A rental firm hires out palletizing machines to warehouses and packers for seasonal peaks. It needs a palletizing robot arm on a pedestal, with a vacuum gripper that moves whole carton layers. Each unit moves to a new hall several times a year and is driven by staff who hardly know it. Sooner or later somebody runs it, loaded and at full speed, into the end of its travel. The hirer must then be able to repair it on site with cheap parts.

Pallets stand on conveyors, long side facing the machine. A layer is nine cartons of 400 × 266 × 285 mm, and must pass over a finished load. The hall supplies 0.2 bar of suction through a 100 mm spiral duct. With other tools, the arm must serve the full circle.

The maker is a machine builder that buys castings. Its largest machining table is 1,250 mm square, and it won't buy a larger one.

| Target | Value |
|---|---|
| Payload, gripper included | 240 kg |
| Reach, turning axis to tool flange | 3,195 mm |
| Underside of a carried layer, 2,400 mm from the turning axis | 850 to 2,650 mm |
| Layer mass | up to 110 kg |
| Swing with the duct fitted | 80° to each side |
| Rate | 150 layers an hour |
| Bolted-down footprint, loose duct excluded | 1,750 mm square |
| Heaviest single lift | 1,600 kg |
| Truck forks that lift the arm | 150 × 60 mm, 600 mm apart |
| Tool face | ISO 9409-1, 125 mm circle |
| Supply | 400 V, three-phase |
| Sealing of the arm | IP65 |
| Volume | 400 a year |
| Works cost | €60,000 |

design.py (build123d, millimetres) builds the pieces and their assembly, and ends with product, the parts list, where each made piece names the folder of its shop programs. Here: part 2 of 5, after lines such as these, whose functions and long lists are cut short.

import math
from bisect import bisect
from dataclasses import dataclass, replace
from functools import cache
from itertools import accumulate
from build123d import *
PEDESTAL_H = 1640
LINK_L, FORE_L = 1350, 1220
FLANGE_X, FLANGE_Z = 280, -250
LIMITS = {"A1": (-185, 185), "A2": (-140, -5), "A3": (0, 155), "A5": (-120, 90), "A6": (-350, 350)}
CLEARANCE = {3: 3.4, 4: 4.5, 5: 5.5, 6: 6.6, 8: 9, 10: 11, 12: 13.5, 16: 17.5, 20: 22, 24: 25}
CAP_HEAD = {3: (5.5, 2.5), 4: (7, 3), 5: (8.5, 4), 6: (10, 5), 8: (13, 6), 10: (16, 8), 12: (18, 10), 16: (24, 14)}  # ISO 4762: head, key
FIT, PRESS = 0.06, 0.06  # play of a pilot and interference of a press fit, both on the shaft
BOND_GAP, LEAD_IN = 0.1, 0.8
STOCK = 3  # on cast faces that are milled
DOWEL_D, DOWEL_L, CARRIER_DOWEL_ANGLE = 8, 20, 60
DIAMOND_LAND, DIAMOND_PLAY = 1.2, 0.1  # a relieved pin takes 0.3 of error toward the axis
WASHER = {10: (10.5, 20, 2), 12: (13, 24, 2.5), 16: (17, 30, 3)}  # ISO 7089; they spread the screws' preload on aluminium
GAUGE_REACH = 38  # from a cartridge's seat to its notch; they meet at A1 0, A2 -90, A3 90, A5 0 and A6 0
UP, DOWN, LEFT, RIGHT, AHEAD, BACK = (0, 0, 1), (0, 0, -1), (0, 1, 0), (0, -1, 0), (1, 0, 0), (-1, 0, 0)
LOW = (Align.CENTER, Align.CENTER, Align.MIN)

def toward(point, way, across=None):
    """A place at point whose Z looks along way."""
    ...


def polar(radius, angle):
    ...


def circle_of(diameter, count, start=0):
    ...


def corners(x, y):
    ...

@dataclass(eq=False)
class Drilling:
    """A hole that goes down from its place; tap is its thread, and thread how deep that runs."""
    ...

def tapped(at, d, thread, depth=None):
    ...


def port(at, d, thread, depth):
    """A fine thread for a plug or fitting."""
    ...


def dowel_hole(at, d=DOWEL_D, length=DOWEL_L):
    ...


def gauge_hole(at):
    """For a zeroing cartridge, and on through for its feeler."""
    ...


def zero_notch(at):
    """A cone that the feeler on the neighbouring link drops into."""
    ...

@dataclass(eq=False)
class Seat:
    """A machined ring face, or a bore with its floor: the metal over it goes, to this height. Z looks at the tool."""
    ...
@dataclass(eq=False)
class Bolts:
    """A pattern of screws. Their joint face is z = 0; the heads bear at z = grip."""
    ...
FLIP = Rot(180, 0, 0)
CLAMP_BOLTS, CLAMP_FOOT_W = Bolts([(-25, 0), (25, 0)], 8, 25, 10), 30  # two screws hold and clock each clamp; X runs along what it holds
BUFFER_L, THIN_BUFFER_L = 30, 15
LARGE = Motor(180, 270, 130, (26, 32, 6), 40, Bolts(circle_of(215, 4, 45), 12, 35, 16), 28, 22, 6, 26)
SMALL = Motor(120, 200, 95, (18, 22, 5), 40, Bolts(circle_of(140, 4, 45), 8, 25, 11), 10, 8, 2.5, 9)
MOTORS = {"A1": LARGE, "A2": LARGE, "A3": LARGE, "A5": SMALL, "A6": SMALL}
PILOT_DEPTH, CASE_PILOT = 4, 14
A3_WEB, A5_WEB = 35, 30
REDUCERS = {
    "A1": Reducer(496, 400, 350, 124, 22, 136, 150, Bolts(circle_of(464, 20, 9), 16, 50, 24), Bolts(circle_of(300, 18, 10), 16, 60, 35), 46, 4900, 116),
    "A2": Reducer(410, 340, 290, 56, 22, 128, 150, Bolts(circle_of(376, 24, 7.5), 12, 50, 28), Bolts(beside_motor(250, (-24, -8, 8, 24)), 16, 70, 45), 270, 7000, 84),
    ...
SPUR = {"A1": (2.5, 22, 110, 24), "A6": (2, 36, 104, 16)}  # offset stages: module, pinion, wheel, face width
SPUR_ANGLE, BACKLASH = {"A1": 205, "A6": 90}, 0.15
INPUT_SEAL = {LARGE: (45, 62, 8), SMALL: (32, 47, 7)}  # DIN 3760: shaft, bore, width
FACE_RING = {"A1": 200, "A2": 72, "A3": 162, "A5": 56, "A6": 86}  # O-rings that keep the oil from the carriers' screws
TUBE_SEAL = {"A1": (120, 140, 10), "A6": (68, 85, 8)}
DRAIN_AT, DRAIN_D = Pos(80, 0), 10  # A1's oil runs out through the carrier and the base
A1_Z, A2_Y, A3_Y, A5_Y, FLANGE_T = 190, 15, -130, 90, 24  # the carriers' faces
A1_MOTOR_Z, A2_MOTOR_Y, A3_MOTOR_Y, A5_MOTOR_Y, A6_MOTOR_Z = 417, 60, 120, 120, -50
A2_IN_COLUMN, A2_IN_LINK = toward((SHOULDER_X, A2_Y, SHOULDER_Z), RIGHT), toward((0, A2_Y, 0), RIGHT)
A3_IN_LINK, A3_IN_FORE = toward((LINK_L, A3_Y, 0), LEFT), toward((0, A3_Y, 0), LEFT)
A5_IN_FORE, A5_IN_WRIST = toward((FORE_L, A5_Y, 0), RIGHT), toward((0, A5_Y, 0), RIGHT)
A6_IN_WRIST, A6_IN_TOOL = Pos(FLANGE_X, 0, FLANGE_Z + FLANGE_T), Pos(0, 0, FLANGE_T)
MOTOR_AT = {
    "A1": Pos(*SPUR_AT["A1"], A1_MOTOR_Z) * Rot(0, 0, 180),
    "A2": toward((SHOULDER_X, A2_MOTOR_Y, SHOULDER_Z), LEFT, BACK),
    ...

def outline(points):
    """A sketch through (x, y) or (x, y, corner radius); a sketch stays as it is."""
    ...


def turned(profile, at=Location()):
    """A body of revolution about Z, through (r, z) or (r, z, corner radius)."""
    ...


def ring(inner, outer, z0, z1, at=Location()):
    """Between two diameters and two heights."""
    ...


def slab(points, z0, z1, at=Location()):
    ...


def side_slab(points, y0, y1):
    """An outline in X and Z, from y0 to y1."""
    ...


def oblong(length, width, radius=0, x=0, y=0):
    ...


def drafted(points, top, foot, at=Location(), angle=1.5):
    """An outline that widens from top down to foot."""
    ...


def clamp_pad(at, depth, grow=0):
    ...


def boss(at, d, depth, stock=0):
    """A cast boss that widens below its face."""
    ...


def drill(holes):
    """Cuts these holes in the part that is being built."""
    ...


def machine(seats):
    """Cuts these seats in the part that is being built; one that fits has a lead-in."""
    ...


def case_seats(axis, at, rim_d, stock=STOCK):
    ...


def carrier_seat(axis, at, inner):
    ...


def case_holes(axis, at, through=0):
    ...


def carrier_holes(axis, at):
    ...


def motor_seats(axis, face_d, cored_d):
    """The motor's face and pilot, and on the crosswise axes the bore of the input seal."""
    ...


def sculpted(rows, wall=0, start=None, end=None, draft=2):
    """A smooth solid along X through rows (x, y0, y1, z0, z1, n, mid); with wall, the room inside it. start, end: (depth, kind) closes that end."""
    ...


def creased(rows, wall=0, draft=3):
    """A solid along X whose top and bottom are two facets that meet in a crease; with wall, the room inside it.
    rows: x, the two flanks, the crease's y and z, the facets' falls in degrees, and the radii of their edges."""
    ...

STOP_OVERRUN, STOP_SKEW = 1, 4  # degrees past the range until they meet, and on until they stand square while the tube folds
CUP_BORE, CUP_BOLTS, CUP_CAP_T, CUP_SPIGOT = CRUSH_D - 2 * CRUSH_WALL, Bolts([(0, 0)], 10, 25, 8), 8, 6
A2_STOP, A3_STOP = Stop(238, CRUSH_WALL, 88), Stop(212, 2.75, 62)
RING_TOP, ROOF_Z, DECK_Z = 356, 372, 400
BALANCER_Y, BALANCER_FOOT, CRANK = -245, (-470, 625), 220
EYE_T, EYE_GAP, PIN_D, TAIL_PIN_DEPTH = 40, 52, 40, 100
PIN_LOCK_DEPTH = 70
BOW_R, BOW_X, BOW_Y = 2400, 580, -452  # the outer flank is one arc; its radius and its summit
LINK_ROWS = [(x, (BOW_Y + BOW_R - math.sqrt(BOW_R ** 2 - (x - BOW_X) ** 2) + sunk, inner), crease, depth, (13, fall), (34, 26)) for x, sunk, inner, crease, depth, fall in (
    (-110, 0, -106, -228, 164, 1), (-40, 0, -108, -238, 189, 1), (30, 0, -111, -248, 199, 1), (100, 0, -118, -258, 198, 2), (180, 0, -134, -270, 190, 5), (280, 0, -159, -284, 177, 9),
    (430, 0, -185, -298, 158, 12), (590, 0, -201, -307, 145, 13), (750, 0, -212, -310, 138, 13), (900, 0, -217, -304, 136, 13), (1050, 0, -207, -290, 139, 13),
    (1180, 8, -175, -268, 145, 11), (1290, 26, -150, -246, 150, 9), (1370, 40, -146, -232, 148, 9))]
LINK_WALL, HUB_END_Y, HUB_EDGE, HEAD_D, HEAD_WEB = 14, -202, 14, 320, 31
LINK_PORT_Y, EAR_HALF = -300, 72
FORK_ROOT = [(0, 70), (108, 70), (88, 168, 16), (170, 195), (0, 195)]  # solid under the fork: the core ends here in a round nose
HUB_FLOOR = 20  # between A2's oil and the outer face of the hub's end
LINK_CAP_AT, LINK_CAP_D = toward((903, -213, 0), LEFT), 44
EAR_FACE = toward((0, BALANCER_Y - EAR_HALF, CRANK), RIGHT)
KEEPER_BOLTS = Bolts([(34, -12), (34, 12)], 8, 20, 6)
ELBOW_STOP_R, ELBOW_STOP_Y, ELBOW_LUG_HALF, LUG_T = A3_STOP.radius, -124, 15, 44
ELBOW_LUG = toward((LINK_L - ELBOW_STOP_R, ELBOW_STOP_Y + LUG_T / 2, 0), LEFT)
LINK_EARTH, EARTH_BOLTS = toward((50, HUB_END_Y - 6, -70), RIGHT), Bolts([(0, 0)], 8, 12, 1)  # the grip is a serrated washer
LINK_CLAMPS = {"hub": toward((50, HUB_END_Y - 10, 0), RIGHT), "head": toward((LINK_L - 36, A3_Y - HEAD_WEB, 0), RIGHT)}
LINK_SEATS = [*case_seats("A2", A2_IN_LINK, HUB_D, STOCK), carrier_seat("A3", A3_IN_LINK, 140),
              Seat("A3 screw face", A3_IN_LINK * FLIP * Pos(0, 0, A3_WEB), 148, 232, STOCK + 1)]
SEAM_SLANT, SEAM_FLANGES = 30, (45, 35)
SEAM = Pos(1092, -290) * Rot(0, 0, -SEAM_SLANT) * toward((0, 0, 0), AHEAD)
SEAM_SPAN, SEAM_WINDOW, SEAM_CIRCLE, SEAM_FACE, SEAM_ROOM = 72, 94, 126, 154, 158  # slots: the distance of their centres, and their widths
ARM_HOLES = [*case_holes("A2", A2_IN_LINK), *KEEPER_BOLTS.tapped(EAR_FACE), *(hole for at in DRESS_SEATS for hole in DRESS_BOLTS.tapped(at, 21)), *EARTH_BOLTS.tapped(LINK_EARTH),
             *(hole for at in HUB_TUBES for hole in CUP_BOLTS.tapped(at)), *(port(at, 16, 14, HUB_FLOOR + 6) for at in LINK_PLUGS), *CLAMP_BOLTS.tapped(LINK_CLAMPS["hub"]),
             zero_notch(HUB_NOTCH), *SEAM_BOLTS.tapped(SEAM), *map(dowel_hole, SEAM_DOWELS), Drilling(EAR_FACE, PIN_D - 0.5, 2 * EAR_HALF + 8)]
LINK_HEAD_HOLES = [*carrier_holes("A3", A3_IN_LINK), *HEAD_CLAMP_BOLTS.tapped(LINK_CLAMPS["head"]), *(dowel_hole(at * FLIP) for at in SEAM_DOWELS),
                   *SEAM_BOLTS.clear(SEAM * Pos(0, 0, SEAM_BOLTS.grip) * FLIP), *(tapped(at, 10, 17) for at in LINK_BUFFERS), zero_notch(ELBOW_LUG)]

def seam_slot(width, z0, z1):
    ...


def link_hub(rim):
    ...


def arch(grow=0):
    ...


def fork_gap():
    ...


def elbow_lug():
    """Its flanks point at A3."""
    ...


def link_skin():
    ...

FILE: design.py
@cache
def link_rooms():
    unit, head = REDUCERS["A2"], REDUCERS["A3"]
    raw, free, step, end = unit.body_d / 2 - STOCK, unit.body_d / 2 + 4, unit.seat + CASE_PILOT, A2_Y - HUB_END_Y - HUB_FLOOR
    gear_room = turned([(0, -20), (raw, 0), (raw, step), (free, step), (free, 100, 8), (free + 13, 112, 8), (free + 13, end, 14), (0, end)], A2_IN_LINK)
    pilot = head.carrier_d / 2 - STOCK
    dish = turned([(0, -4), (72, -4), (76, STOCK), (pilot, STOCK), (pilot, 50), (0, 60)], A3_IN_LINK)
    floor = A3_WEB + STOCK
    with BuildPart() as scallop:
        add(arch())
        add(side_slab([(-48, CRANK - 44, 40), (-48, CRANK + 60), (120, CRANK + 60), (120, 96)], BALANCER_Y - EAR_HALF, HUB_END_Y), mode=Mode.SUBTRACT)
        add([clamp_pad(LINK_CLAMPS["hub"], 16), boss(LINK_EARTH, 30, 12)], mode=Mode.SUBTRACT)
        add(fork_gap())
    with BuildPart() as hollow:
        add(creased(LINK_ROWS[2:-1], LINK_WALL))
        add([link_hub(0), arch(LINK_WALL), side_slab(FORK_ROOT, BOW_Y, 0), behind(SEAM * FLIP, SEAM_FLANGES[0])], mode=Mode.SUBTRACT)
        add(ring(0, 130, 60, 270, toward((0, LINK_PORT_Y, 0), AHEAD, UP)))
        add(seam_slot(SEAM_WINDOW, -60, 60))
        add(seam_slot(SEAM_ROOM, SEAM_FLANGES[1] + STOCK, 250))
        add(slab(oblong(140, 244, 56), 0, 150, toward((LINK_L - 150, -262, 0), AHEAD)))
        add(turned([(0, HEAD_WEB), (74, HEAD_WEB), (78, floor), (112, floor), (116, floor - 6), (130, floor - 6, 5), (134, 280), (0, 290)], A3_IN_LINK * FLIP))
        add(ring(0, LINK_CAP_D, -50, 50, LINK_CAP_AT))
    return [gear_room, dish, scallop.part, hollow.part]


@cache
def whole_link():
    with BuildPart() as link:
        add(link_skin())
        for room in link_rooms():
            add(room, mode=Mode.SUBTRACT)
        machine(LINK_SEATS)
        add(seam_slot(SEAM_FACE, SEAM_FLANGES[1], 50), mode=Mode.SUBTRACT)
        drill(ARM_HOLES)
        add(ring(0, PIN_D, -2 * EAR_HALF - 7, 0, EAR_FACE), mode=Mode.SUBTRACT)
    return link.part


def behind(seam, stock=0):
    return slab(oblong(2000, 900), -1600, stock, seam)


def make_link_arm():
    with BuildPart() as piece:
        add(whole_link())
        add(behind(SEAM), mode=Mode.INTERSECT)
    return piece.part


def make_link_head():
    with BuildPart() as piece:
        add(whole_link())
        add(behind(SEAM * FLIP), mode=Mode.INTERSECT)
        add(elbow_lug())
        drill(LINK_HEAD_HOLES)
    return piece.part


# ---------------------------------------------------------------- forearm
FORE_ROWS = [(20, -70, 108, -158, 158, 4.5, 0), (120, -78, 114, -156, 156, 4.5, 0), (230, -94, 114, -143, 143, 4, 0), (480, -140, 106, -118, 118, 3.6, 0),
             (790, -192, 98, -106, 106, 3.6, 0), (1040, -204, 92, -113, 124, (3.2, 3.8), 0), (1150, -192, 84, -119, 130, 3.4, 0), (1235, -168, 76, -110, 110, 3, 0)]
FORE_WALL, ELBOW_D, TIP_D, TIP_END_Y = 11, 356, 252, -188
HOOD_R, HOOD_Y, HOOD_END_R = 148, (0, -122), 44  # the tip swells round A5's gear, and closes in a cone
RAIL_FACE, RAIL_BOLTS = Pos(0, 40, 190), Bolts([(-150, 0), (250, 0)], 10, 25, 3)
MAST_FACE, MAST_BOLTS = Pos(530, 20, 134), Bolts([(-40, 0), (40, 0)], 10, 25, 8)
FORE_PORTS = [(toward((330, -110, 0), RIGHT), 80), (toward((900, -198, 0), RIGHT), 100)]  # core openings
FORE_CLAMPS = {"elbow": Pos(250, -40, 160) * Rot(0, 0, 25), "dress": Pos(420, -40, 140) * Rot(0, 0, 90),
               "middle": toward((510, -152, 32), RIGHT) * Rot(0, -10, 8), "tip": toward((700, -182, 55), RIGHT) * Rot(0, 0, 12)}  # set back, so that a gripped conduit takes all of A5's range
FORE_PLUGS = [toward((FORE_L, TIP_END_Y, 0), RIGHT),  # A5's level, and a filler and a drain on each gear
              *(toward((x, y, way * r), (0, 0, way)) for x, y, r in ((0, 0, ELBOW_D / 2 + 4), (FORE_L, -40, HOOD_R + 3)) for way in (1, -1))]
FORE_STOPS = [Rot(0, way * (ELBOW_LUG_HALF + STOP_OVERRUN + STOP_SKEW) - limit - 180, 0) * toward((0, ELBOW_STOP_Y, 0), (0, way, 0)) for way, limit in zip((1, -1), LIMITS["A3"])]
FORE_TUBES = [at * A3_STOP.foot for at in FORE_STOPS]
FORE_LUG = [(168, -10), (ELBOW_STOP_R + 24, A3_STOP.seat - 10, 20), (ELBOW_STOP_R + 18, A3_STOP.seat + 54, 30), (101, 162, 10), (84, 140)]  # a ramp behind each tube
FORE_LUG_TIP, FOLD_ROOM = ELBOW_STOP_Y - LUG_T / 2 - A3_Y, 68
FORE_LUG_REACH = [(0, FORE_LUG_TIP), (260, FORE_LUG_TIP), (260, REDUCERS["A3"].seat), (ELBOW_D / 2 - 4, 200), (0, 200)]  # round A3: the lugs run out into the hub
FORE_GAUGE = toward((0, ELBOW_LUG.position.Y + GAUGE_REACH, -ELBOW_STOP_R), LEFT)
A5_NOTCH = toward((-154, 92, -50), LEFT)  # from A5
HORN_HOLES = [Drilling(toward((x, 24, z), RIGHT), 9, 34) for x, z in ((-200, 104), (-186, 72))]  # for extra loads
FORE_SEATS = [*case_seats("A3", A3_IN_FORE, ELBOW_D), *motor_seats("A3", 300, 52), *case_seats("A5", A5_IN_FORE, TIP_D)]
FORE_HOLES = [*case_holes("A3", A3_IN_FORE), *case_holes("A5", A5_IN_FORE),
              *LARGE.bolts.tapped(MOTOR_AT["A3"]), *RAIL_BOLTS.tapped(RAIL_FACE), *MAST_BOLTS.tapped(MAST_FACE), *(hole for at in FORE_TUBES for hole in CUP_BOLTS.tapped(at)),
              *(hole for at, wall in zip(FORE_CLAMPS.values(), (0, 0, 22, 22)) for hole in CLAMP_BOLTS.tapped(at, wall)),
              port(FORE_PLUGS[0], 16, 16, 30), *(port(at, 16, 14, 30) for at in FORE_PLUGS[1:]), gauge_hole(FORE_GAUGE), zero_notch(Pos(FORE_L, 0) * A5_NOTCH)]


def hood(wall=0):
    """The profile of the tip beyond the reducer; with wall, of the room inside it."""
    r, end = HOOD_R - wall, A5_Y - TIP_END_Y - wall
    return [(r, A5_Y - HOOD_Y[0] + wall / 3, 30 - wall), (r, A5_Y - HOOD_Y[1] - wall / 2, 30 - wall), (HOOD_END_R - wall / 3, end, 40 - wall), (0, end)]


def fore_lug(at):
    with BuildPart() as lug:
        add(slab(FORE_LUG, -200, 200, at))
        add(turned(FORE_LUG_REACH, A3_IN_FORE * Rot(0, 0, 90)), mode=Mode.INTERSECT)
        add(slab(oblong(200, FOLD_ROOM, 10, A3_STOP.seat - 100), 0, 300, at * toward((0, 0, 0), AHEAD)), mode=Mode.SUBTRACT)  # the tube's seat, and room for its folds
    return lug.part


@cache
def fore_skin():
    rim, end = REDUCERS["A3"].seat - STOCK, A3_MOTOR_Y - A3_Y
    tip_rim = REDUCERS["A5"].seat - STOCK
    with BuildPart() as skin:
        add(sculpted(FORE_ROWS))
        add(Rot(0, 0, -1.6) * side_slab([(180, 26), (690, 14), (180, 52)], 113, 140), mode=Mode.SUBTRACT)  # crease on the left flank
        add(turned([(0, rim), (ELBOW_D / 2, rim), (ELBOW_D / 2, end - 3, 34), (142, end - 3), (138, end + STOCK), (0, end + STOCK)], A3_IN_FORE * Rot(0, 0, 180)))
        add(turned([(0, tip_rim), (TIP_D / 2, tip_rim), (TIP_D / 2, tip_rim + 24, 20), *hood()], A5_IN_FORE))
        add(side_slab([(-150, -40), (-222, 112, 24), (-186, 190, 14), (-118, 190, 10), (-90, 130)], 24, 56))  # horn for extra loads
        add([fore_lug(at) for at in FORE_STOPS])
        add(slab([(-30, -44), (-18, 20, 14), (18, 20, 14), (30, -44)], 4 - GAUGE_REACH, 0, FORE_GAUGE))
        add(slab(oblong(36, 56, 12, 250), -70, 0, RAIL_FACE))
        add(slab(oblong(120, 44, 12), -32, 0, MAST_FACE))
        add([clamp_pad(at, depth) for at, depth in zip(FORE_CLAMPS.values(), (48, 48, 30, 30))])
        add([boss(Pos(FORE_L, 0) * A5_NOTCH, 26, 14), *(boss(at, 34, 14) for at in FORE_PLUGS[1:])])
    return skin.part


@cache
def fore_rooms():
    rooms, web = [], A3_MOTOR_Y - A3_Y - 37
    for axis, at, rim_d in (("A3", A3_IN_FORE, ELBOW_D), ("A5", A5_IN_FORE, TIP_D + 16)):
        unit = REDUCERS[axis]
        raw, free, step, rim = unit.body_d / 2 - STOCK, unit.body_d / 2 + 3, unit.seat + CASE_PILOT, unit.seat - STOCK
        far = [(free, step + 30, 6), (free + 11, step + 42, 6), (free + 11, web, 24), (26, web), (26, web + 90), (0, web + 95)] if axis == "A3" else [(free, step + 22, 6), *hood(FORE_WALL + 1)]
        rooms.append(turned([(0, -50), (rim_d / 2 + 3, -40), (rim_d / 2 + 3, rim), (raw, rim), (raw, step), (free, step), *far], at))
    with BuildPart() as hollow:
        add(sculpted([(116, *FORE_ROWS[1][1:]), *FORE_ROWS[2:6], (1136, *FORE_ROWS[6][1:])], FORE_WALL))
        add(turned([(0, 0), (196, 0), (196, 62), (172, 62), (172, 96), (166, 110), (166, 260), (0, 260)], A3_IN_FORE * Rot(0, 0, 180)), mode=Mode.SUBTRACT)
        add(turned([(0, -10), (HOOD_R, -10), *hood()[1:]], A5_IN_FORE), mode=Mode.SUBTRACT)
        add(slab(FORE_LUG, -66, 0, FORE_STOPS[1]), mode=Mode.SUBTRACT)  # the wall is thicker under the lug
        for at, d in FORE_PORTS:
            add(ring(0, d, -60, 60, at))
    return [*rooms, hollow.part]


def make_forearm():
    with BuildPart() as piece:
        add(fore_skin())
        for room in fore_rooms():
            add(room, mode=Mode.SUBTRACT)
        machine(FORE_SEATS)
        drill(FORE_HOLES + HORN_HOLES)
    return piece.part


# ---------------------------------------------------------------- wrist
DRUM_D, DRUM_TOP, CHEEK_D, CUP_Y, WRIST_WALL = 274, -84, 224, 186, 15
DRUM_AT = Pos(FLANGE_X, 0, 0)
DRUM_RIM = FLANGE_Z + FLANGE_T + REDUCERS["A6"].seat
WRIST_ROWS = [(-20, 98, 170, -108, -60, 3.5, -84), (50, 96, 180, -150, -40, 3.5, -100), (120, 84, 178, -170, -36, 3.5, -110), (190, 30, 164, -178, -76, 3.5, -130), (260, 10, 130, -172, -100, 3.5, -138)]
WRIST_CLAMP = DRUM_AT * Rot(0, 0, 60) * Pos(-193, 0, -99) * Rot(0, 25, 0)  # on a ledge that slopes toward the drum
WRIST_PORT = toward((122, 86, -118), RIGHT)  # core opening
WRIST_PLUGS = [Pos(FLANGE_X + 72, -34, DRUM_TOP), DRUM_AT * Rot(0, 0, 205) * toward((DRUM_D / 2 + 2, 0, -146), AHEAD)]  # A6 drains with the wrist turned up
A6_NOTCH = toward((0, (1 + BOND_GAP - TUBE_SEAL["A6"][0]) / 2, DRUM_TOP + 18), RIGHT)  # on the cable tube
WRIST_GAUGES = [at * Pos(0, 0, GAUGE_REACH) for at in (A5_NOTCH, DRUM_AT * A6_NOTCH)]
WRIST_SEATS = [carrier_seat("A5", A5_IN_WRIST, 32), *motor_seats("A5", 178, 38), *case_seats("A6", A6_IN_WRIST, DRUM_D), *motor_seats("A6", 176, 84),
               Seat("A6 tube seal bore", DRUM_AT * Pos(0, 0, DRUM_TOP - 10), 68, TUBE_SEAL["A6"][1], 10, True)]
WRIST_HOLES = [*carrier_holes("A5", A5_IN_WRIST), *case_holes("A6", A6_IN_WRIST), *map(gauge_hole, WRIST_GAUGES),
               *SMALL.bolts.tapped(MOTOR_AT["A5"]), *SMALL.bolts.tapped(MOTOR_AT["A6"]), *CLAMP_BOLTS.tapped(WRIST_CLAMP), *(port(at, 16, 14, 30) for at in WRIST_PLUGS)]


@cache
def wrist_skin():
    r = DRUM_D / 2
    with BuildPart() as skin:
        add(turned([(0, PILOT_DEPTH), (CHEEK_D / 2, PILOT_DEPTH, 5), (CHEEK_D / 2, A5_Y - CUP_Y, 10), (0, A5_Y - CUP_Y)], A5_IN_WRIST * Rot(0, 0, 180)))
        add(side_slab([(-130, -66), (10, -66, 40), (130, 64), (130, 130), (-130, 130)], A5_MOTOR_Y + STOCK, 200), mode=Mode.SUBTRACT)  # the cup is open above
        add(sculpted(WRIST_ROWS))
        add(turned([(0, DRUM_RIM - STOCK), (r, DRUM_RIM - STOCK), (r, -168, 3), (r - 4, -162, 3), (r - 6, DRUM_TOP - 8, 16), (r - 36, DRUM_TOP), (0, DRUM_TOP)], DRUM_AT))
        with BuildSketch(Plane(MOTOR_AT["A6"]).offset(STOCK)):
            RectangleRounded(SMALL.side + 8, SMALL.side + 8, 14)
        with BuildSketch(Plane.XY.offset(-170)):
            with Locations((FLANGE_X, 132)):
                RectangleRounded(112, 112, 50, rotation=180)
        loft()
        add([drafted(oblong(132, 36, 16, 26), 0, -28, WRIST_CLAMP, 4), boss(WRIST_PLUGS[1], 32, 14)])
        add(slab([(-18, -18, 14), (62, -28), (62, 28), (-18, 18, 14)], 6 - GAUGE_REACH, 0, WRIST_GAUGES[0] * Rot(0, 0, -18)))  # lugs for the cartridges
        add(slab([(-24, -22), (24, -22), (15, 16, 12), (-15, 16, 12)], -20, 0, WRIST_GAUGES[1]))
        add(slab(oblong(46, 26, 4), -10, 3, DRUM_AT * Rot(0, 0, 35) * toward((r, 0, DRUM_RIM + 15), AHEAD)))  # pad on the rim
    return skin.part


@cache
def wrist_rooms():
    unit = REDUCERS["A6"]
    raw, free, step = unit.body_d / 2 - STOCK, unit.body_d / 2 + 3, DRUM_RIM + CASE_PILOT
    with BuildPart() as gear_room:
        add(turned([(0, DRUM_RIM - 45), (raw, DRUM_RIM - 40), (raw, step), (free, step), (free, DRUM_TOP - 26, 8), (37, DRUM_TOP - 26), (37, DRUM_TOP + 40), (0, DRUM_TOP + 42)], DRUM_AT))
        add(turned([(0, -106), (42, -106, 4), (42, 40), (0, 42)], MOTOR_AT["A6"]))
    floor = A5_MOTOR_Y - A5_Y + STOCK
    with BuildPart() as hollow:
        add(sculpted(WRIST_ROWS[1:], WRIST_WALL))
        add([ring(0, CHEEK_D - 4, -120, 20, A5_IN_WRIST * Rot(0, 0, 180)), ring(0, DRUM_D - 16, -200, 0, DRUM_AT), slab(oblong(132, 132), -150, 0, MOTOR_AT["A6"])], mode=Mode.SUBTRACT)
        add(ring(0, 50, -40, 60, WRIST_PORT))
    return [gear_room.part, hollow.part, turned([(0, -42), (19, -40), (19, floor), (94, floor, 3), (96, 140), (0, 145)], A5_IN_WRIST * FLIP)]


def make_wrist_housing():
    with BuildPart() as piece:
        add(wrist_skin())
        for room in wrist_rooms():
            add(room, mode=Mode.SUBTRACT)
        machine(WRIST_SEATS)
        drill(WRIST_HOLES)
    return piece.part


# ---------------------------------------------------------------- standard parts
def hexagon(across_flats):
    return circle_of(across_flats / math.cos(math.pi / 6), 6)


def shank(d, length):
    return [(0, -length), (d / 2 - 0.5, -length), (d / 2, 0.5 - length), (d / 2, 0)]


def make_cap_screw(bolts):
    head, key = CAP_HEAD[bolts.d]
    with BuildPart() as piece:
        add(turned([*shank(bolts.d, bolts.length), (head / 2, 0), (head / 2, 0.9 * bolts.d), (0.44 * head, bolts.d), (0, bolts.d)]))
        add(slab(hexagon(key), 0.45 * bolts.d, bolts.d), mode=Mode.SUBTRACT)
    return piece.part


def make_hex_bolt(d, length, across_flats, height):
    with BuildPart() as piece:
        add(turned([*shank(d, length), (0, 0)]))
        extrude(outline(hexagon(across_flats)), height)
    return piece.part


def make_nut(d, across_flats, height):
    with BuildPart() as piece:
        extrude(outline(hexagon(across_flats)), height)
        Hole(d / 2)
    return piece.part

def make_sleeve(bore, outside, length):
    with BuildPart() as piece:
        Cylinder(outside / 2, length, align=LOW)
        Hole(bore / 2)
    return piece.part


def make_stud(d, length):
    with BuildPart() as piece:
        add(turned([*shank(d, length), (0, 0)]))
    return piece.part


def make_dowel(d=DOWEL_D, length=DOWEL_L):
    with BuildPart() as piece:  # ISO 2338
        Cylinder(d / 2, length, align=LOW)
        chamfer(piece.edges().filter_by(GeomType.CIRCLE), d / 10)
    return piece.part


def make_diamond_pin(d=DOWEL_D, length=DOWEL_L):
    """Its head bears on two lands, so it clocks a joint without fighting its pilot, which lies along X."""
    r, land = d / 2, DIAMOND_LAND / 2
    with BuildPart() as piece:
        add(make_dowel(d, length))
        add(ring(d - DIAMOND_PLAY, 2 * d, length / 2, length), mode=Mode.SUBTRACT)
        add([slab([(land, r), (r - 1, 0), (land, -r), (2 * r, -r), (2 * r, r)], length / 2, length, Rot(0, 0, turn)) for turn in (0, 180)], mode=Mode.SUBTRACT)
    return piece.part


def make_fitting(d, length, profile):
    """A round bought part that screws in by a stud."""
    with BuildPart() as piece:
        add(turned([*shank(d, length), *profile, (0, profile[-1][1])]))
    return piece.part


def make_set_screw(d, length, key):
    with BuildPart() as piece:
        add(make_stud(d, length))
        add(slab(hexagon(key), -min(0.4 * length, 9), 0), mode=Mode.SUBTRACT)
    return piece.part


def make_circlip():
    with BuildPart() as piece:  # DIN 472
        add(ring(70, CIRCLIP_GROOVE[0], 0, 2.5))
        add(slab(oblong(40, 14, 0, 30), 0, 2), mode=Mode.SUBTRACT)
    return piece.part


def make_bursting_plug():
    with BuildPart() as piece:  # DIN 908
        add(turned([*shank(16, 12), (10.5, 0), (10.5, 4), (0, 4)]))
        add(slab(hexagon(8), -3.5, 4), mode=Mode.SUBTRACT)
    return piece.part


def make_lip_seal(shaft, bore, width):
    a, b = shaft / 2 - 0.4, bore / 2 + 0.15  # the lip presses on the shaft, and the rubber back in the bore
    with BuildPart() as piece:  # DIN 3760 form A
        add(turned([(b, 0), (b, width), (a + 2, width), (a, width / 2), (a, 1), (a + 2.5, 1), (a + 3.5, width - 2), (b - 1.5, width - 2), (b - 1.5, 0)]))
    return piece.part


def make_rod_seal():
    a, b, width = (ROD_SEAL[0] - SEAL_SQUEEZE) / 2, (ROD_SEAL[1] + SEAL_SQUEEZE) / 2, ROD_SEAL[2]
    with BuildPart() as piece:  # a U-cup, which the oil presses against its shoulder
        add(turned([(a, 0), (a + 2.5, 0), ((a + b) / 2, 3), (b - 2.5, 0), (b, 0), (ROD_SEAL[1] / 2, width), (ROD_SEAL[0] / 2, width)]))
    return piece.part


def make_o_ring(middle, cord=3):
    with BuildPart() as piece:
        Torus(middle / 2, cord / 2)
    return piece.part


def gland_groove(middle, at=Location()):
    return ring(middle - 4, middle + 4, 0, O_RING_DEPTH, at)


O_RING_DEPTH = 2.4
BUFFER, THIN_BUFFER = ((10, 14, [(20, 0), (20, 4), (18, length, 5)]) for length in (BUFFER_L, THIN_BUFFER_L))
GAUGE_CARTRIDGE = (12, 14, [(11, 0), (11, 8), (14, 8), (14, 26, 3)])
GREASE_NIPPLE = (6, 5.5, [(4, 0), (4, 3), (2.4, 4), (2.4, 6), (3.25, 7.5), (2.2, 10)])  # DIN 71412 A


def make_gauge_cartridge():
    with BuildPart() as piece:
        add(make_fitting(*GAUGE_CARTRIDGE))
        add(turned([(0, 3 - GAUGE_REACH), (2, 5 - GAUGE_REACH), (2, 0), (0, 0)]))  # the feeler, drawn back until a dial gauge is screwed on
    return piece.part


# ---------------------------------------------------------------- reducers, bought as units
def race(unit):
    """Radii of the main bearings' journal and seat, and of the circle of the cranks; the cranks' diameter; the radius of the gear between them."""
    journal, seat = unit.carrier_d / 2 - 4, round((unit.carrier_d + unit.body_d) / 4)
    orbit = round((journal + unit.bore / 2) / 2)
    return journal, seat, orbit, round(0.3 * (journal - unit.bore / 2)), round(0.63 * unit.bore if unit.bore > 60 else 0.17 * orbit)


def level(unit, share):
    return round(share * unit.stack)


MAIN_BEARINGS, BEARING_SHARE, DISCS, DISC_SHARE, THROW, SPIDER_T = (0.2, 0.78), 0.15, (0.39, 0.58), 0.17, 1.5, 8


def main_bearings(axis):
    unit = REDUCERS[axis]
    return [Pos(0, 0, level(unit, MAIN_BEARINGS[0])), Pos(0, 0, level(unit, MAIN_BEARINGS[1]) + level(unit, BEARING_SHARE)) * FLIP]


def discs(axis):
    return [Pos(way * THROW, 0, level(REDUCERS[axis], share)) for way, share in zip((1, -1), DISCS)]


def cranks(axis):
    return [Pos(x, y) for x, y in circle_of(2 * race(REDUCERS[axis])[2], 3)]


def input_journal(unit, play=0):
    r, z = unit.bore / 2 - play, unit.stack
    return turned([(0, z - 12 + play), (r + 8, z - 12 + play), (r + 8, z - 4 - play), (r + 5, z - 4 - play), (r + 5, z + 1), (0, z + 1)])


def make_reducer_case(axis):
    unit = REDUCERS[axis]
    seat, pins, body, flange = race(unit)[1], unit.carrier_d / 2 + 5, (unit.body_d - FIT) / 2, unit.flange_d / 2
    z1, z2, end = level(unit, MAIN_BEARINGS[0]) + level(unit, BEARING_SHARE), level(unit, MAIN_BEARINGS[1]), level(unit, 0.94)
    with BuildPart() as piece:
        add(turned([(seat, 6), (seat + 5, 6), (seat + 5, unit.neck), (flange - 1, unit.neck), (flange, unit.neck + 1), (flange, unit.seat), (body, unit.seat), (body, end - 2), (body - 2, end),
                    (seat, end), (seat, z2), (pins, z2), (pins, z1), (seat, z1)]))
        add(ring(unit.body_d - 2 * O_RING_DEPTH, unit.body_d, unit.seat + 5, unit.seat + 9), mode=Mode.SUBTRACT)
        with BuildSketch(Plane.XY.offset(z1 + 1)):  # ring pins
            with PolarLocations(pins - 1, 40):
                Circle(3)
        extrude(amount=z2 - z1 - 2)
        if axis == "A2":  # a spider steadies the tip of the long input gear
            with BuildSketch(Plane.XY.offset(unit.length + 1)):
                Circle(body - 2)
                Circle(race(unit)[4] + FIT, mode=Mode.SUBTRACT)
                with PolarLocations(0.55 * body, 4):
                    Circle(0.33 * body, mode=Mode.SUBTRACT)
            extrude(amount=SPIDER_T)
            add(ring(2 * seat, 2 * body - 4, end, unit.length + 1))
        with Locations(unit.case_bolts.points):
            Hole(CLEARANCE[unit.case_bolts.d] / 2)
        drill([dowel_hole(unit.case_dowel * FLIP)])
    return piece.part


def make_reducer_carrier(axis):
    unit = REDUCERS[axis]
    journal, _, orbit, crank_d, _ = race(unit)
    r, bore, bolts = (unit.carrier_d - FIT) / 2, unit.bore / 2, unit.carrier_bolts
    z0, z2, width = level(unit, MAIN_BEARINGS[0]), level(unit, MAIN_BEARINGS[1]), level(unit, BEARING_SHARE)
    with BuildPart() as piece:
        add(turned([(bore, 0), (r - LEAD_IN, 0), (r, LEAD_IN), (r, z0), (journal, z0), (journal, z0 + width), (bore, z0 + width)]))
        with BuildSketch(Plane.XY.offset(z0 + width)):  # posts
            with PolarLocations(orbit, 3, 60):
                Circle(crank_d)
        extrude(amount=z2 - z0 - width)
        add(turned([(bore, z2), (journal, z2), (journal, z2 + width), (r, z2 + width), (r, unit.stack), (bore, unit.stack)]))
        with Locations(cranks(axis)), Locations((0, 0, 8)):
            Cylinder(crank_d / 2, unit.stack, align=LOW, mode=Mode.SUBTRACT)
        with Locations(bolts.points):
            Cylinder(bolts.d / 2, bolts.length - bolts.grip + 4, align=LOW, mode=Mode.SUBTRACT)
        add([input_journal(unit), gland_groove(FACE_RING[axis])], mode=Mode.SUBTRACT)
        drill([dowel_hole(unit.carrier_dowel * FLIP)])
        if axis == "A1":
            add(ring(0, DRAIN_D, 0, z0 + width, DRAIN_AT), mode=Mode.SUBTRACT)
    return piece.part


def make_bearing_ring(axis, outer):
    """One ring of an angular-contact main bearing."""
    unit = REDUCERS[axis]
    journal, seat = race(unit)[:2]
    middle, width, back = (journal + seat) / 2 + 0.05 * outer, level(unit, BEARING_SHARE), seat if outer else journal
    with BuildPart() as piece:
        add(turned([(back, 0), (middle + 2, 0), (middle + 2, 3), (middle - 2, width - 3), (middle - 2, width), (back, width)]))
    return piece.part


def make_cycloid_disc(axis):
    unit = REDUCERS[axis]
    _, _, orbit, crank_d, _ = race(unit)
    with BuildPart() as piece:
        with BuildSketch():
            Circle(unit.carrier_d / 2 - THROW + 0.5)
            with PolarLocations(unit.carrier_d / 2 + 1, 39):  # lobes, drawn short of the pins
                Circle(5, mode=Mode.SUBTRACT)
            Circle(unit.bore / 2 + 2 * THROW, mode=Mode.SUBTRACT)
            with PolarLocations(orbit, 3):
                Circle(crank_d / 2 + 4, mode=Mode.SUBTRACT)
            with PolarLocations(orbit, 3, 60):
                Circle(crank_d + 2 * THROW, mode=Mode.SUBTRACT)
        extrude(amount=level(unit, DISC_SHARE))
    return piece.part


def make_crank(axis):
    unit = REDUCERS[axis]
    _, _, orbit, crank_d, sun = race(unit)
    with BuildPart() as piece:
        add(ring(0, crank_d, 8, unit.length))
        with Locations(discs(axis)):  # eccentrics with their needle cages
            Cylinder(crank_d / 2 + 4, level(unit, DISC_SHARE), align=LOW)
        add(ring(0, 2 * (orbit - sun) - 1, unit.stack + 2, unit.length - 1))  # spur gear
    return piece.part


def spline_points(motor, play=0):
    root, tip, width = motor.spline
    half = (width + play) / 2
    tooth = [(math.sqrt((d + play) ** 2 / 4 - half ** 2), side * half) for d, side in ((root, -1), (tip, -1), (tip, 1), (root, 1))]
    return [tuple(Vector(p).rotate(Axis.Z, 60 * k))[:2] for k in range(6) for p in tooth]


def spline_socket(motor):
    """Cuts the bore for the motor's shaft, which has its shoulder at z = -8."""
    add(ring(0, motor.spline[0] - 1, -motor.shaft_l - 4, 0), mode=Mode.SUBTRACT)
    add(slab(spline_points(motor), -motor.shaft_l - 1, 0), mode=Mode.SUBTRACT)


def make_input_gear(axis):
    """It lies in the motor's frame. On A2 and A5 it passes through the carrier to the spur gears."""
    unit, motor = REDUCERS[axis], MOTORS[axis]
    far = {"A2": A2_MOTOR_Y - A2_Y + unit.length + SPIDER_T, "A3": A3_MOTOR_Y - A3_Y - unit.stack - 1, "A5": A5_MOTOR_Y - A5_Y + unit.length}[axis]
    sleeve, sun = INPUT_SEAL[motor][0] / 2, race(unit)[4]
    with BuildPart() as piece:
        add(turned([(0, -8), (sleeve - 1, -8), (sleeve, -9), (sleeve, -52), (sun, -60), (sun, -far), (0, -far)]))
        add(MOTOR_AT[axis].inverse() * {"A2": A2_IN_COLUMN, "A3": A3_IN_FORE, "A5": A5_IN_WRIST}[axis] * input_journal(unit, FIT))
        spline_socket(motor)
    return piece.part


def gear_outline(module, teeth):
    """Involute teeth of 20 degrees; one tooth stands on +X."""
    pitch = module * teeth / 2
    base, root, tip = pitch * math.cos(math.radians(20)), pitch - 1.25 * module, pitch + module

    def flank(r):
        involute = lambda radius: math.tan(a := math.acos(min(base / radius, 1))) - a
        return math.degrees((math.pi * module / 2 - BACKLASH) / 2 / pitch + involute(pitch) - involute(r))

    radii = [max(base, root), (max(base, root) + tip) / 2, tip]
    with BuildSketch() as sketch:
        with BuildLine():
            for a in (360 * k / teeth for k in range(teeth)):
                for side in (-1, 1):
                    ThreePointArc([polar(r, a + side * flank(r)) for r in radii])
                    if base > root:
                        Line(polar(root, a + side * flank(root)), polar(base, a + side * flank(base)))
                Line(polar(tip, a - flank(tip)), polar(tip, a + flank(tip)))
                Line(polar(root, a + flank(root)), polar(root, a + 360 / teeth - flank(root)))
        make_face()
    return sketch.sketch


def make_centre_gear(axis):
    unit, (module, _, teeth, face) = REDUCERS[axis], SPUR[axis]
    with BuildPart() as piece:
        extrude(Pos(0, 0, unit.length + 4) * gear_outline(module, teeth), face, dir=UP)
        add(ring(0, 2 * race(unit)[4], unit.stack + 1, unit.length + 4))
        add(input_journal(unit, FIT))
        Hole(unit.bore / 2)
    return piece.part


# ---------------------------------------------------------------- pinions, cable tubes and tool flange
PINION_BOLTS = {"A1": Bolts([(0, 0)], 8, 50, 35), "A6": Bolts([(0, 0)], 8, 70, 54)}
A1_TUBE, A6_TUBE = (110, A1_Z - 24, DECK_Z + 12, 232), (60, 14, 300, 158)  # bore, foot, top, end of the seal's track
SEAL_CONE = {"A1": (114.4, 8), "A6": (63.8, 6)}  # DIN 3760 lead-in: small diameter, length
# A6's zero notch is on its tube. A collar shuts the tube in under the carrier, and a dowel clocks it to the tool flange
TUBE_COLLAR, TUBE_DOWEL, TUBE_DOWEL_AT = (78, FLANGE_T - A6_TUBE[1] - BOND_GAP), (4, 10), Pos(0, -34.5)
FLANGE_D, TOOL_PILOT_D, TOOL_DOWEL, TOOL_DOWEL_AT = 200, 80, (10, 24), polar(62.5, 0)
ADAPTER_T = 20
TOOL_BOLTS = Bolts(circle_of(125, 6, 30), 10, 40, ADAPTER_T + WASHER[10][2])  # the standard's pattern, with the pin midway between two screws
FLANGE_PROFILE = [(30, 6), (40, 6), (40, LEAD_IN), (40 + LEAD_IN, 0), (FLANGE_D / 2 - 1, 0), (FLANGE_D / 2, 1), (FLANGE_D / 2, FLANGE_T + PILOT_DEPTH),
                  (90 + LEAD_IN, FLANGE_T + PILOT_DEPTH), (90, FLANGE_T + PILOT_DEPTH - LEAD_IN), (90, FLANGE_T),
                  (TUBE_COLLAR[0] / 2 + LEAD_IN, FLANGE_T), (TUBE_COLLAR[0] / 2, FLANGE_T - LEAD_IN), (TUBE_COLLAR[0] / 2, A6_TUBE[1]), (30, A6_TUBE[1])]
FLANGE_SEATS = [Seat("counterbore", at, 0, 15, FLANGE_T - REDUCERS["A6"].carrier_bolts.grip) for at in REDUCERS["A6"].carrier_bolts.heads(A6_IN_TOOL * FLIP)]
FLANGE_HOLES = [*REDUCERS["A6"].carrier_bolts.clear(A6_IN_TOOL * FLIP), *TOOL_BOLTS.tapped(FLIP, FLANGE_T), dowel_hole(Pos(*TOOL_DOWEL_AT) * FLIP, *TOOL_DOWEL),
                dowel_hole(A6_IN_TOOL * REDUCERS["A6"].carrier_dowel), dowel_hole(Pos(0, 0, A6_TUBE[1]) * TUBE_DOWEL_AT, *TUBE_DOWEL)]


def pinion_profile(axis):
    motor, (module, teeth, _, face) = MOTORS[axis], SPUR[axis]
    end, hub, tip, root = -motor.shaft_l - PINION_BOLTS[axis].grip, INPUT_SEAL[motor][0] / 2, module * (teeth + 2) / 2, (motor.spline[0] - 1) / 2
    return [(4.5, end), (tip, end), (tip, end + face + 4), (hub, end + face + 4), (hub, -9), (hub - 1, -8), (root, -8), (root, -motor.shaft_l - 4), (4.5, -motor.shaft_l - 4)]


def make_pinion(axis):
    with BuildPart() as piece:
        add(turned(pinion_profile(axis)))
        extrude(gear_outline(*SPUR[axis][:2]), 120, dir=DOWN, mode=Mode.INTERSECT)
        spline_socket(MOTORS[axis])
    return piece.part


def tube_profile(axis):
    bore, foot, top, track = {"A1": A1_TUBE, "A6": A6_TUBE}[axis]
    a, b, length, (tip, cone) = bore / 2, (TUBE_SEAL[axis][0] - BOND_GAP) / 2, top - foot, SEAL_CONE[axis]
    c, high = (TUBE_COLLAR[0] - BOND_GAP) / 2, TUBE_COLLAR[1]
    seat = [(c - LEAD_IN, 0), (c, LEAD_IN), (c, high), (b, high)] if axis == "A6" else [(b - LEAD_IN, 0), (b, 2)]
    return [(a + 1, 0), *seat, (b, track), (b - 0.5, track + 2), (b - 0.5, length - cone), (tip / 2, length), (a + 1, length), (a, length - 1), (a, 1)]


TUBE_HOLES = [dowel_hole(TUBE_DOWEL_AT * FLIP, *TUBE_DOWEL), zero_notch(Pos(0, 0, -FLANGE_Z - A6_TUBE[1]) * A6_NOTCH)]


def make_tool_flange():
    with BuildPart() as piece:
        add(turned(FLANGE_PROFILE))
        machine(FLANGE_SEATS)
        drill(FLANGE_HOLES)
    return piece.part


# ---------------------------------------------------------------- servo motors, bought as units
MOTOR_BEARING = {LARGE: (40, 80, 18), SMALL: (25, 52, 15)}  # 6208 and 6205
STATOR_Z, REAR_Z, BRAKE_Z, RESOLVER_Z, LID_Z = (0.14, 0.56), 0.6, (0.7, 0.8), (0.84, 0.92), 0.95  # shares of the length
MOTOR_SEAMS = (0.12, 0.62)  # between the body and its end shields
SOCKETS = {"power": (0.17, 0.72, 28), "signal": (-0.17, 0.88, 22)}  # across and along the motor, diameter
SOCKET_TURN = {"A1": 180, "A2": -90, "A3": 0, "A5": 90, "A6": 0}
SOCKET_MOUTH = toward((36, 0, 24), AHEAD)


def motor_bearings(motor):
    return [Pos(0, 0, 4), Pos(0, 0, REAR_Z * motor.length)]


def socket_place(motor, kind, turn=0):
    across, along, _ = SOCKETS[kind]
    return toward((motor.side / 2, across * motor.side, along * motor.length), AHEAD, DOWN) * Rot(0, 0, turn)


def motor_outline(motor, inset=0):
    a, b = motor.side / 2 - inset, 0.41 * motor.side - inset
    with BuildSketch() as sketch:
        Polygon((a, -b), (a, b), (b, a), (-b, a), (-a, b), (-a, -b), (-b, -a), (b, -a), align=None)
        with Locations(motor.bolts.points):  # flutes for the driver
            Circle(CAP_HEAD[motor.bolts.d][0] / 2 + 6 + inset, mode=Mode.SUBTRACT)
    return sketch.sketch


def make_motor_housing(motor):
    shaft, seat, width = MOTOR_BEARING[motor]
    length, pilot, room = motor.length, (motor.pilot_d - FIT) / 2, 0.43 * motor.side
    with BuildPart() as piece:
        extrude(outline(oblong(motor.side, motor.side, 12)), motor.bolts.grip)
        extrude(motor_outline(motor), LID_Z * length)
        for share in MOTOR_SEAMS:
            extrude(Pos(0, 0, share * length) * (motor_outline(motor, -1) - motor_outline(motor, 1)), 2, dir=UP, mode=Mode.SUBTRACT)
        add(turned([(0, 0), (pilot, 0), (pilot, -2.7), (pilot - LEAD_IN, -3.5), (0, -3.5)]))
        add(turned([(0, -4), (shaft / 2 + 0.5, -4), (shaft / 2 + 0.5, 4), (seat / 2, 4), (seat / 2, 4 + width), (room, 4 + width), (room, REAR_Z * length), (seat / 2, REAR_Z * length),
                    (seat / 2, REAR_Z * length + width), (shaft / 2 + 8, REAR_Z * length + width), (shaft / 2 + 8, BRAKE_Z[0] * length), (0.36 * motor.side, BRAKE_Z[0] * length),
                    (0.36 * motor.side, RESOLVER_Z[0] * length), (seat / 2, RESOLVER_Z[0] * length), (seat / 2, length), (0, length)]), mode=Mode.SUBTRACT)
        add(gland_groove(motor.pilot_d + 12), mode=Mode.SUBTRACT)
        add([ring(0, 16, -8, 0, socket_place(motor, kind)) for kind in SOCKETS], mode=Mode.SUBTRACT)
        with Locations(motor.bolts.points):
            Hole(CLEARANCE[motor.bolts.d] / 2)
    return piece.part


def make_motor_lid(motor):
    with BuildPart() as piece:
        extrude(Pos(0, 0, LID_Z * motor.length) * motor_outline(motor, 2), (1 - LID_Z) * motor.length - 4)
        add(turned([(0, motor.length - 4), (0.24 * motor.side, motor.length - 4), (0.2 * motor.side, motor.length + 4), (0, motor.length + 4)]))
    return piece.part


def make_motor_stator(motor):
    (z0, z1), side = (share * motor.length for share in STATOR_Z), motor.side
    with BuildPart() as piece:
        add(ring(0.5 * side, 0.86 * side, z0 + 12, z1 - 12))
        add(ring(0.56 * side, 0.8 * side, z0 - 4, z1 + 4))  # end windings
    return piece.part


def make_motor_rotor(motor):
    shaft, _, width = MOTOR_BEARING[motor]
    with BuildPart() as piece:
        add(slab(spline_points(motor, -FIT), -motor.shaft_l, -8))
        add(ring(0, shaft - 0.04, -8, RESOLVER_Z[1] * motor.length))
        add(ring(0, shaft + 8, 4.1 + width, REAR_Z * motor.length - 0.1))
        add(ring(0, 0.5 * motor.side - 2, STATOR_Z[0] * motor.length + 12, STATOR_Z[1] * motor.length - 12))  # magnets
        add(ring(0, 0.62 * motor.side, BRAKE_Z[1] * motor.length + 0.3, BRAKE_Z[1] * motor.length + 5))  # brake disc
        add(ring(0, 8, -motor.shaft_l, 19 - motor.shaft_l), mode=Mode.SUBTRACT)
    return piece.part


def make_motor_brake(motor):
    with BuildPart() as piece:
        add(ring(MOTOR_BEARING[motor][0] + 6, 0.72 * motor.side, *(share * motor.length for share in BRAKE_Z)))
    return piece.part


def make_motor_resolver(motor):
    with BuildPart() as piece:
        add(ring(MOTOR_BEARING[motor][0] + 1, MOTOR_BEARING[motor][1], *(share * motor.length for share in RESOLVER_Z)))
    return piece.part


def make_angled_socket(kind):
    d = SOCKETS[kind][2]
    with BuildPart() as piece:
        add(turned([*shank(16, 7), (d / 2, 0), (d / 2, 10), (0, 10)]))
        add(slab(oblong(d + 2, d + 2, 5), 23 - d / 2 - 3, 25 + d / 2))
        add(ring(0, d, -30, 0, SOCKET_MOUTH))
    return piece.part


# ---------------------------------------------------------------- balancer
# Oil on the rod's side stands at 160 bar with the link arm upright. The stroke of 243 pushes 0.45 l into 2.55 l of nitrogen: 199 bar at rest fully forward,
# 231 bar after a fast move, and 267 bar after one at 55 C. That is a pull of 30 to 43 kN, and 7.9 to 9.2 kN m about A2.
# The accumulators come charged to 146 bar. It is pinned on without oil pressure, evacuated at the upper coupling and filled at the lower one until oil runs clear;
# 0.25 l more is then pumped in, until the gauge shows 160 bar with the link arm upright. The lower coupling also tops it up and drains it, back to 160 bar in each new hall.
# The piston's collar enters the head's oil room, which leaves the stroke that A2's forward stop needs to fold.
# At dead centre its crown stays clear of the cap, also when the pull draws the two pins together.
EYE_R, EYE_NECK, EYE_BEARING = 52, 80, (PIN_D, 80, 28)  # sealed spherical roller bearing 22208-2RS, its two rings drawn as one
CIRCLIP_GROOVE = (83.5, 2.7)
CYLINDER_D, CYLINDER_BORE, CYLINDER_L, CAP_T, HEAD_T, SPIGOT, HEAD_PILOT = 100, 63, 334, 18, 62, 4, 99
ROD_D, ROD_L, PISTON_T, SKIRT_L, COLLAR_D = 40, 372, 46, 30, 50
STUD_L, STUD_END = 45, 25
CYLINDER_Z = EYE_NECK + CAP_T
CAP_BOLTS, HEAD_BOLTS = Bolts(circle_of(84, 8, 22.5), 8, 40, CAP_T), Bolts(circle_of(84, 8, 22.5), 8, 80, HEAD_T)
GALLERY_X, HEAD_TOP, HEAD_SIDE = 128, 152, 170  # the head's X is up, its Y outward
WING_X, WING_T = 104, 38  # the wing that holds the accumulators is thinner, and so clears the link arm on its rear buffer
WING_BEVEL, WING_BEVEL_ANGLE, WING_DIP = 16, 30, 11  # its edge is bevelled, and dips at the link arm's crease, to stay clear while the stop folds
BEVEL_FACE = Pos(HEAD_TOP, 0, WING_T - WING_BEVEL) * Rot(0, 90 - WING_BEVEL_ANGLE, 0)
ACCUMULATORS = [(GALLERY_X, -4), (GALLERY_X, 144)]
HEAD_OUTLINE = [(-54, -54, 50), (HEAD_TOP, -54, 14), (HEAD_TOP, 15, 6), (HEAD_TOP - WING_DIP, 26, 12), (HEAD_TOP - WING_DIP, 64, 12), (HEAD_TOP, 100, 12),
                (HEAD_TOP, HEAD_SIDE, 12), (98, HEAD_SIDE, 12), (60, 54, 30), (-54, 54, 44)]
EYE_OUTLINE = [(-EYE_R, -EYE_R, EYE_R - 1), (16, -EYE_R, 40), (EYE_NECK, -24), (EYE_NECK, 24), (16, EYE_R, 40), (-EYE_R, EYE_R, EYE_R - 1)]
EYE_SEAT = Seat("bearing seat", Pos(0, 0, -EYE_BEARING[2] / 2), 0, EYE_BEARING[1], (EYE_T + EYE_BEARING[2]) / 2, True)
EYE_SEATS = [EYE_SEAT, Seat("bore", Pos(0, 0, -EYE_T / 2 - 1), 0, 73, 7)]
EYE_NIPPLE = toward((3, EYE_R, 0), LEFT)
EYE_HOLES = [tapped(toward((EYE_NECK, 0, 0), AHEAD), 24, STUD_END + 2, 32), tapped(EYE_NIPPLE, 6, 9, 16)]
ROD_SEAL, ROD_WIPER = (ROD_D, 52, 8), (ROD_D, 52, 7)
OIL_ROOM, ROD_BUSH, ROD_BORE = 20, (ROD_D + FIT, 44, 20), ROD_D + 1
SEAL_Z, SEAL_GROOVE, SEAL_LIP_D, WIPER_Z = OIL_ROOM + 3, ROD_SEAL[2] + 0.5, 48, HEAD_T - ROD_WIPER[2]  # the seal snaps over a lip into a groove that is closed on both sides
BUSH_Z = SEAL_Z + SEAL_GROOVE  # the bush stands on a shoulder, and backs the seal's heel
HEAD_SEATS = [Seat("tube pilot", FLIP, 0, HEAD_PILOT, SPIGOT, True), Seat("oil room", Pos(0, 0, OIL_ROOM) * FLIP, 0, 60, OIL_ROOM),
              Seat("seal lip", Pos(0, 0, BUSH_Z) * FLIP, 0, SEAL_LIP_D, BUSH_Z - OIL_ROOM, True),
              Seat("bush bore", Pos(0, 0, BUSH_Z + ROD_BUSH[2]) * FLIP, 0, *ROD_BUSH[1:], True),
              Seat("wiper bore", Pos(0, 0, WIPER_Z), 0, *ROD_WIPER[1:], True), Seat("rod bore", Pos(0, 0, WIPER_Z - 4), 0, ROD_BORE, 4)]
HEAD_GAUGE, HEAD_PLUG = toward((GALLERY_X, HEAD_SIDE, 20), LEFT), toward((HEAD_TOP, 0, 11), AHEAD)
OIL_COUPLINGS = [toward((0, 54, 11), LEFT), toward((GALLERY_X, -54, 20), RIGHT)]  # into the oil room, and into the end of the upper gallery
GALLERIES = [port(HEAD_GAUGE, 16, 15, HEAD_SIDE), port(HEAD_PLUG, 16, 15, HEAD_TOP - 28), *(port(at, 10, 11, depth) for at, depth in zip(OIL_COUPLINGS, (28, 54)))]
HEAD_HOLES = [*HEAD_BOLTS.clear(Location()), *(port(Pos(x, y, -SPIGOT) * FLIP, 22, 18, 26) for x, y in ACCUMULATORS)]
CAP_PROFILE = [(0, -CAP_T), (CYLINDER_D / 2, -CAP_T), (CYLINDER_D / 2, 0), ((CYLINDER_BORE - FIT) / 2, 0), ((CYLINDER_BORE - FIT) / 2, SPIGOT - 1), (CYLINDER_BORE / 2 - 1, SPIGOT), (0, SPIGOT)]
CAP_VENT = toward((-CYLINDER_D / 2, 0, -CAP_T / 2), BACK)  # the dry side breathes downward, through a filter
CAP_HOLES = [*CAP_BOLTS.clear(FLIP), tapped(Pos(0, 0, -CAP_T) * FLIP, 24, CAP_T + SPIGOT + 6), port(CAP_VENT, 10, 10, 30), Drilling(Pos(-24, 0, SPIGOT), 6, 14)]
CYLINDER_PROFILE = [(CYLINDER_BORE / 2 + 1, 0), (CYLINDER_D / 2, 0), (CYLINDER_D / 2, CYLINDER_L - SPIGOT - 1), ((HEAD_PILOT - FIT) / 2, CYLINDER_L - SPIGOT - 1), ((HEAD_PILOT - FIT) / 2, CYLINDER_L),
                    (CYLINDER_BORE / 2 + 3, CYLINDER_L), (CYLINDER_BORE / 2 + 3, CYLINDER_L - 1.6), (CYLINDER_BORE / 2, CYLINDER_L - 1.6), (CYLINDER_BORE / 2, 2)]
CYLINDER_HOLES = [*CAP_BOLTS.tapped(FLIP), *HEAD_BOLTS.tapped(Pos(0, 0, CYLINDER_L))]
PISTON_GROOVE, GUIDE_GROOVES = (CYLINDER_BORE / 2 - 5, 11, 19), [(CYLINDER_BORE / 2 - 1.5, z, z + 5) for z in (3, 22)]  # radius, from, to
SEAL_SQUEEZE, SKIRT_R = 1.5, CYLINDER_BORE / 2 - 0.25  # only the guide rings touch the bore
PISTON_PROFILE = [(0, 0), (SKIRT_R - 1, 0), (SKIRT_R, 1), (SKIRT_R, SKIRT_L - 1), (SKIRT_R - 1, SKIRT_L), (COLLAR_D / 2, SKIRT_L), (COLLAR_D / 2, PISTON_T - 1), (COLLAR_D / 2 - 1, PISTON_T),
                  ((ROD_D + FIT) / 2, PISTON_T), ((ROD_D + FIT) / 2, PISTON_T - SPIGOT), (0, PISTON_T - SPIGOT)]
# The thread is blind, so no oil passes the crown. Piston and eye are tightened against each other, by a pin spanner.
PISTON_HOLES = [tapped(Pos(0, 0, PISTON_T - SPIGOT), 24, STUD_END + 2, 32), *(Drilling(Pos(0, y) * FLIP, 6, 8) for y in (-20, 20))]
ROD_PROFILE = [(0, 0), (ROD_D / 2 - 0.4, 0), (ROD_D / 2, 1), (ROD_D / 2, ROD_L - 4), (ROD_D / 2 - 0.4, ROD_L), (0, ROD_L)]  # the seal goes on over a fitting cone
ROD_HOLES = [tapped(FLIP, 24, 31), tapped(Pos(0, 0, ROD_L), 24, 31)]
ACCUMULATOR = (22, 14, [(22, 0), (22, 18), (72, 26, 52), (72, 168, 54), (14, 174), (14, 194, 3)])
PRESSURE_GAUGE = (16, 12, [(11, 0), (11, 12), (31, 12, 3), (31, 40, 2)])
BREATHER = (10, 7, [(7, 0), (7, 5), (6, 5), (5, 16, 2)])
OIL_COUPLING = (10, 8, [(9, 0), (9, 8), (7, 8), (7, 14), (10, 14), (10, 36, 2)])
PIN_HEAD, PIN_R = (56, 6), (PIN_D - 0.03) / 2  # the pins slide in by hand, and each has a thread for a puller


def pin_shank(length):
    return [(0, -length), (PIN_R - 1, -length), (PIN_R, 3 - length)]


TAIL_PIN = [*pin_shank(EYE_GAP + TAIL_PIN_DEPTH - 4), (PIN_R, 0), (PIN_HEAD[0] / 2, 0), (PIN_HEAD[0] / 2, PIN_HEAD[1] - 1), (PIN_HEAD[0] / 2 - 1, PIN_HEAD[1]), (0, PIN_HEAD[1])]
CRANK_PIN = [*pin_shank(2 * EAR_HALF), (PIN_R, -1), (PIN_R - 1, 0), (0, 0)]
PIN_GROOVE = (17, -EYE_GAP - PIN_LOCK_DEPTH - 5, -EYE_GAP - PIN_LOCK_DEPTH + 5)  # for the set screw: radius, from, to
PIN_HOLES, TAIL_PIN_HOLES = [tapped(Location(), 10, 20)], [tapped(Pos(0, 0, PIN_HEAD[1]), 10, 16)]
KEEPER = oblong(74, 50, 12, 10)
KEEPER_PIN_BOLT = Bolts([(0, 0)], 10, 20, KEEPER_BOLTS.grip)
# Its hub places the bearing; its rim keeps the eye from rolling over by more than half a degree.
EYE_SPACER = [(PIN_D / 2 + 0.1, EYE_BEARING[2] / 2 + 0.1), (24, EYE_BEARING[2] / 2 + 0.1), (24, EYE_T / 2 + 0.4), (49, EYE_T / 2 + 0.4), (49, EYE_GAP / 2), (PIN_D / 2 + 0.1, EYE_GAP / 2)]


def make_balancer_eye():
    with BuildPart() as piece:
        extrude(outline(EYE_OUTLINE), EYE_T / 2, both=True)
        machine(EYE_SEATS)
        add(ring(0, CIRCLIP_GROOVE[0], 0, CIRCLIP_GROOVE[1], Pos(0, 0, EYE_BEARING[2] / 2)), mode=Mode.SUBTRACT)
        drill(EYE_HOLES)
    return piece.part


def make_balancer_head():
    with BuildPart() as piece:
        add(slab(HEAD_OUTLINE, -SPIGOT, HEAD_T))
        add(slab(oblong(200, 400, 0, WING_X + 100), WING_T, HEAD_T), mode=Mode.SUBTRACT)
        split(bisect_by=Plane(BEVEL_FACE), keep=Keep.BOTTOM)
        machine(HEAD_SEATS)
        add(ring(0, ROD_SEAL[1], SEAL_Z, SEAL_Z + SEAL_GROOVE), mode=Mode.SUBTRACT)
        drill(GALLERIES)
        drill(HEAD_HOLES)
    return piece.part


def make_balancer_tube():
    with BuildPart() as piece:
        add(turned(CYLINDER_PROFILE))
        drill(CYLINDER_HOLES)
    return piece.part


def make_balancer_cap():
    with BuildPart() as piece:
        add(turned(CAP_PROFILE))
        drill(CAP_HOLES)
    return piece.part


def make_piston():
    with BuildPart() as piece:
        add(turned(PISTON_PROFILE))
        add([ring(2 * r, CYLINDER_D, z0, z1) for r, z0, z1 in (PISTON_GROOVE, *GUIDE_GROOVES)], mode=Mode.SUBTRACT)
        drill(PISTON_HOLES)
    return piece.part


def make_guide_ring():
    r, z0, z1 = GUIDE_GROOVES[0]
    with BuildPart() as piece:
        add(ring(2 * r, CYLINDER_BORE - FIT, 0, z1 - z0))
        add(slab(oblong(10, 2, 0, r), 0, z1 - z0), mode=Mode.SUBTRACT)
    return piece.part


def make_piston_rod():
    with BuildPart() as piece:
        add(turned(ROD_PROFILE))
        drill(ROD_HOLES)
    return piece.part


def make_tail_pin():
    with BuildPart() as piece:
        add(turned(TAIL_PIN))
        add(ring(2 * PIN_GROOVE[0], PIN_HEAD[0], *PIN_GROOVE[1:]), mode=Mode.SUBTRACT)
        drill(TAIL_PIN_HOLES)
    return piece.part


def make_crank_pin():
    with BuildPart() as piece:
        add(turned(CRANK_PIN))
        drill(PIN_HOLES)
    return piece.part


def blank(points, holes=(), windows=()):
    """A flat piece's sketch: its outline, round holes (diameter, centres) and windows."""
    with BuildSketch() as sketch:
        add(outline(points))
        for d, centres in holes:
            with Locations(centres):
                Circle(d / 2, mode=Mode.SUBTRACT)
        for window in windows:
            add(outline(window), mode=Mode.SUBTRACT)
    return sketch.sketch


def passing(bolts):
    return CLEARANCE[bolts.d], bolts.points


def keeper_blank():
    return blank(KEEPER, [passing(KEEPER_BOLTS), passing(KEEPER_PIN_BOLT)])


def make_pin_keeper():
    with BuildPart() as piece:
        extrude(keeper_blank(), KEEPER_BOLTS.grip)
    return piece.part


# ---------------------------------------------------------------- pedestal
FLOOR_W, FLOOR_T, FLOOR_CORNER, ANCHOR_AT = 1560, 30, 60, 705
PEDESTAL_W, POST_W, TUBE_WALL, TUBE_R = 860, 200, 8, 16
# No table takes the welded frame, so the top plate is faced loose, and screwed to caps on the posts over shims that take up the frame's warp
TOP_T, SHIM_T, POST_CAP_T = 40 - STOCK, 2, 30
FRAME_H = PEDESTAL_H - FLOOR_T - TOP_T - SHIM_T
POST_AT, POST_L, BEAM_L = (PEDESTAL_W - POST_W) / 2, FRAME_H - POST_CAP_T, PEDESTAL_W - 2 * POST_W

POST_BOLTS = Bolts(corners(60, 60), 16, 50, 20)
TOP_BEAM, LOW_BEAM, LOW_BEAM_Z = (160, 220), (160, 120), 520
TOP_BEAM_Z = FLOOR_T + FRAME_H - TOP_BEAM[1] / 2
FIN_T, FIN_TOP, FIN_FOOT = 20, 16, 212
FIN_ROOT = (PEDESTAL_W / 2 - TUBE_R) * math.sqrt(2) + TUBE_R
FIN_LEAN = math.degrees(math.atan2(FIN_FOOT - FIN_TOP, FRAME_H))
FIN_EDGE = Pos(FIN_FOOT, 0) * Rot(0, 0, FIN_LEAN)  # its Y runs up the slanted edge
GUARD_D, GUARD_WALL, GUARD_TIES, TIE_HOLE, TIE_INSET = 124, 3, (300, 1060), 30, 36
GUARD_RIB = (3, 10, 40)
# The chemical anchors are drawn only as far down as the floor
ANCHOR_HOLES = [Drilling(Pos(ANCHOR_AT, y, FLOOR_T), CLEARANCE[20], FLOOR_T + 1) for y in (ANCHOR_AT, -ANCHOR_AT)]
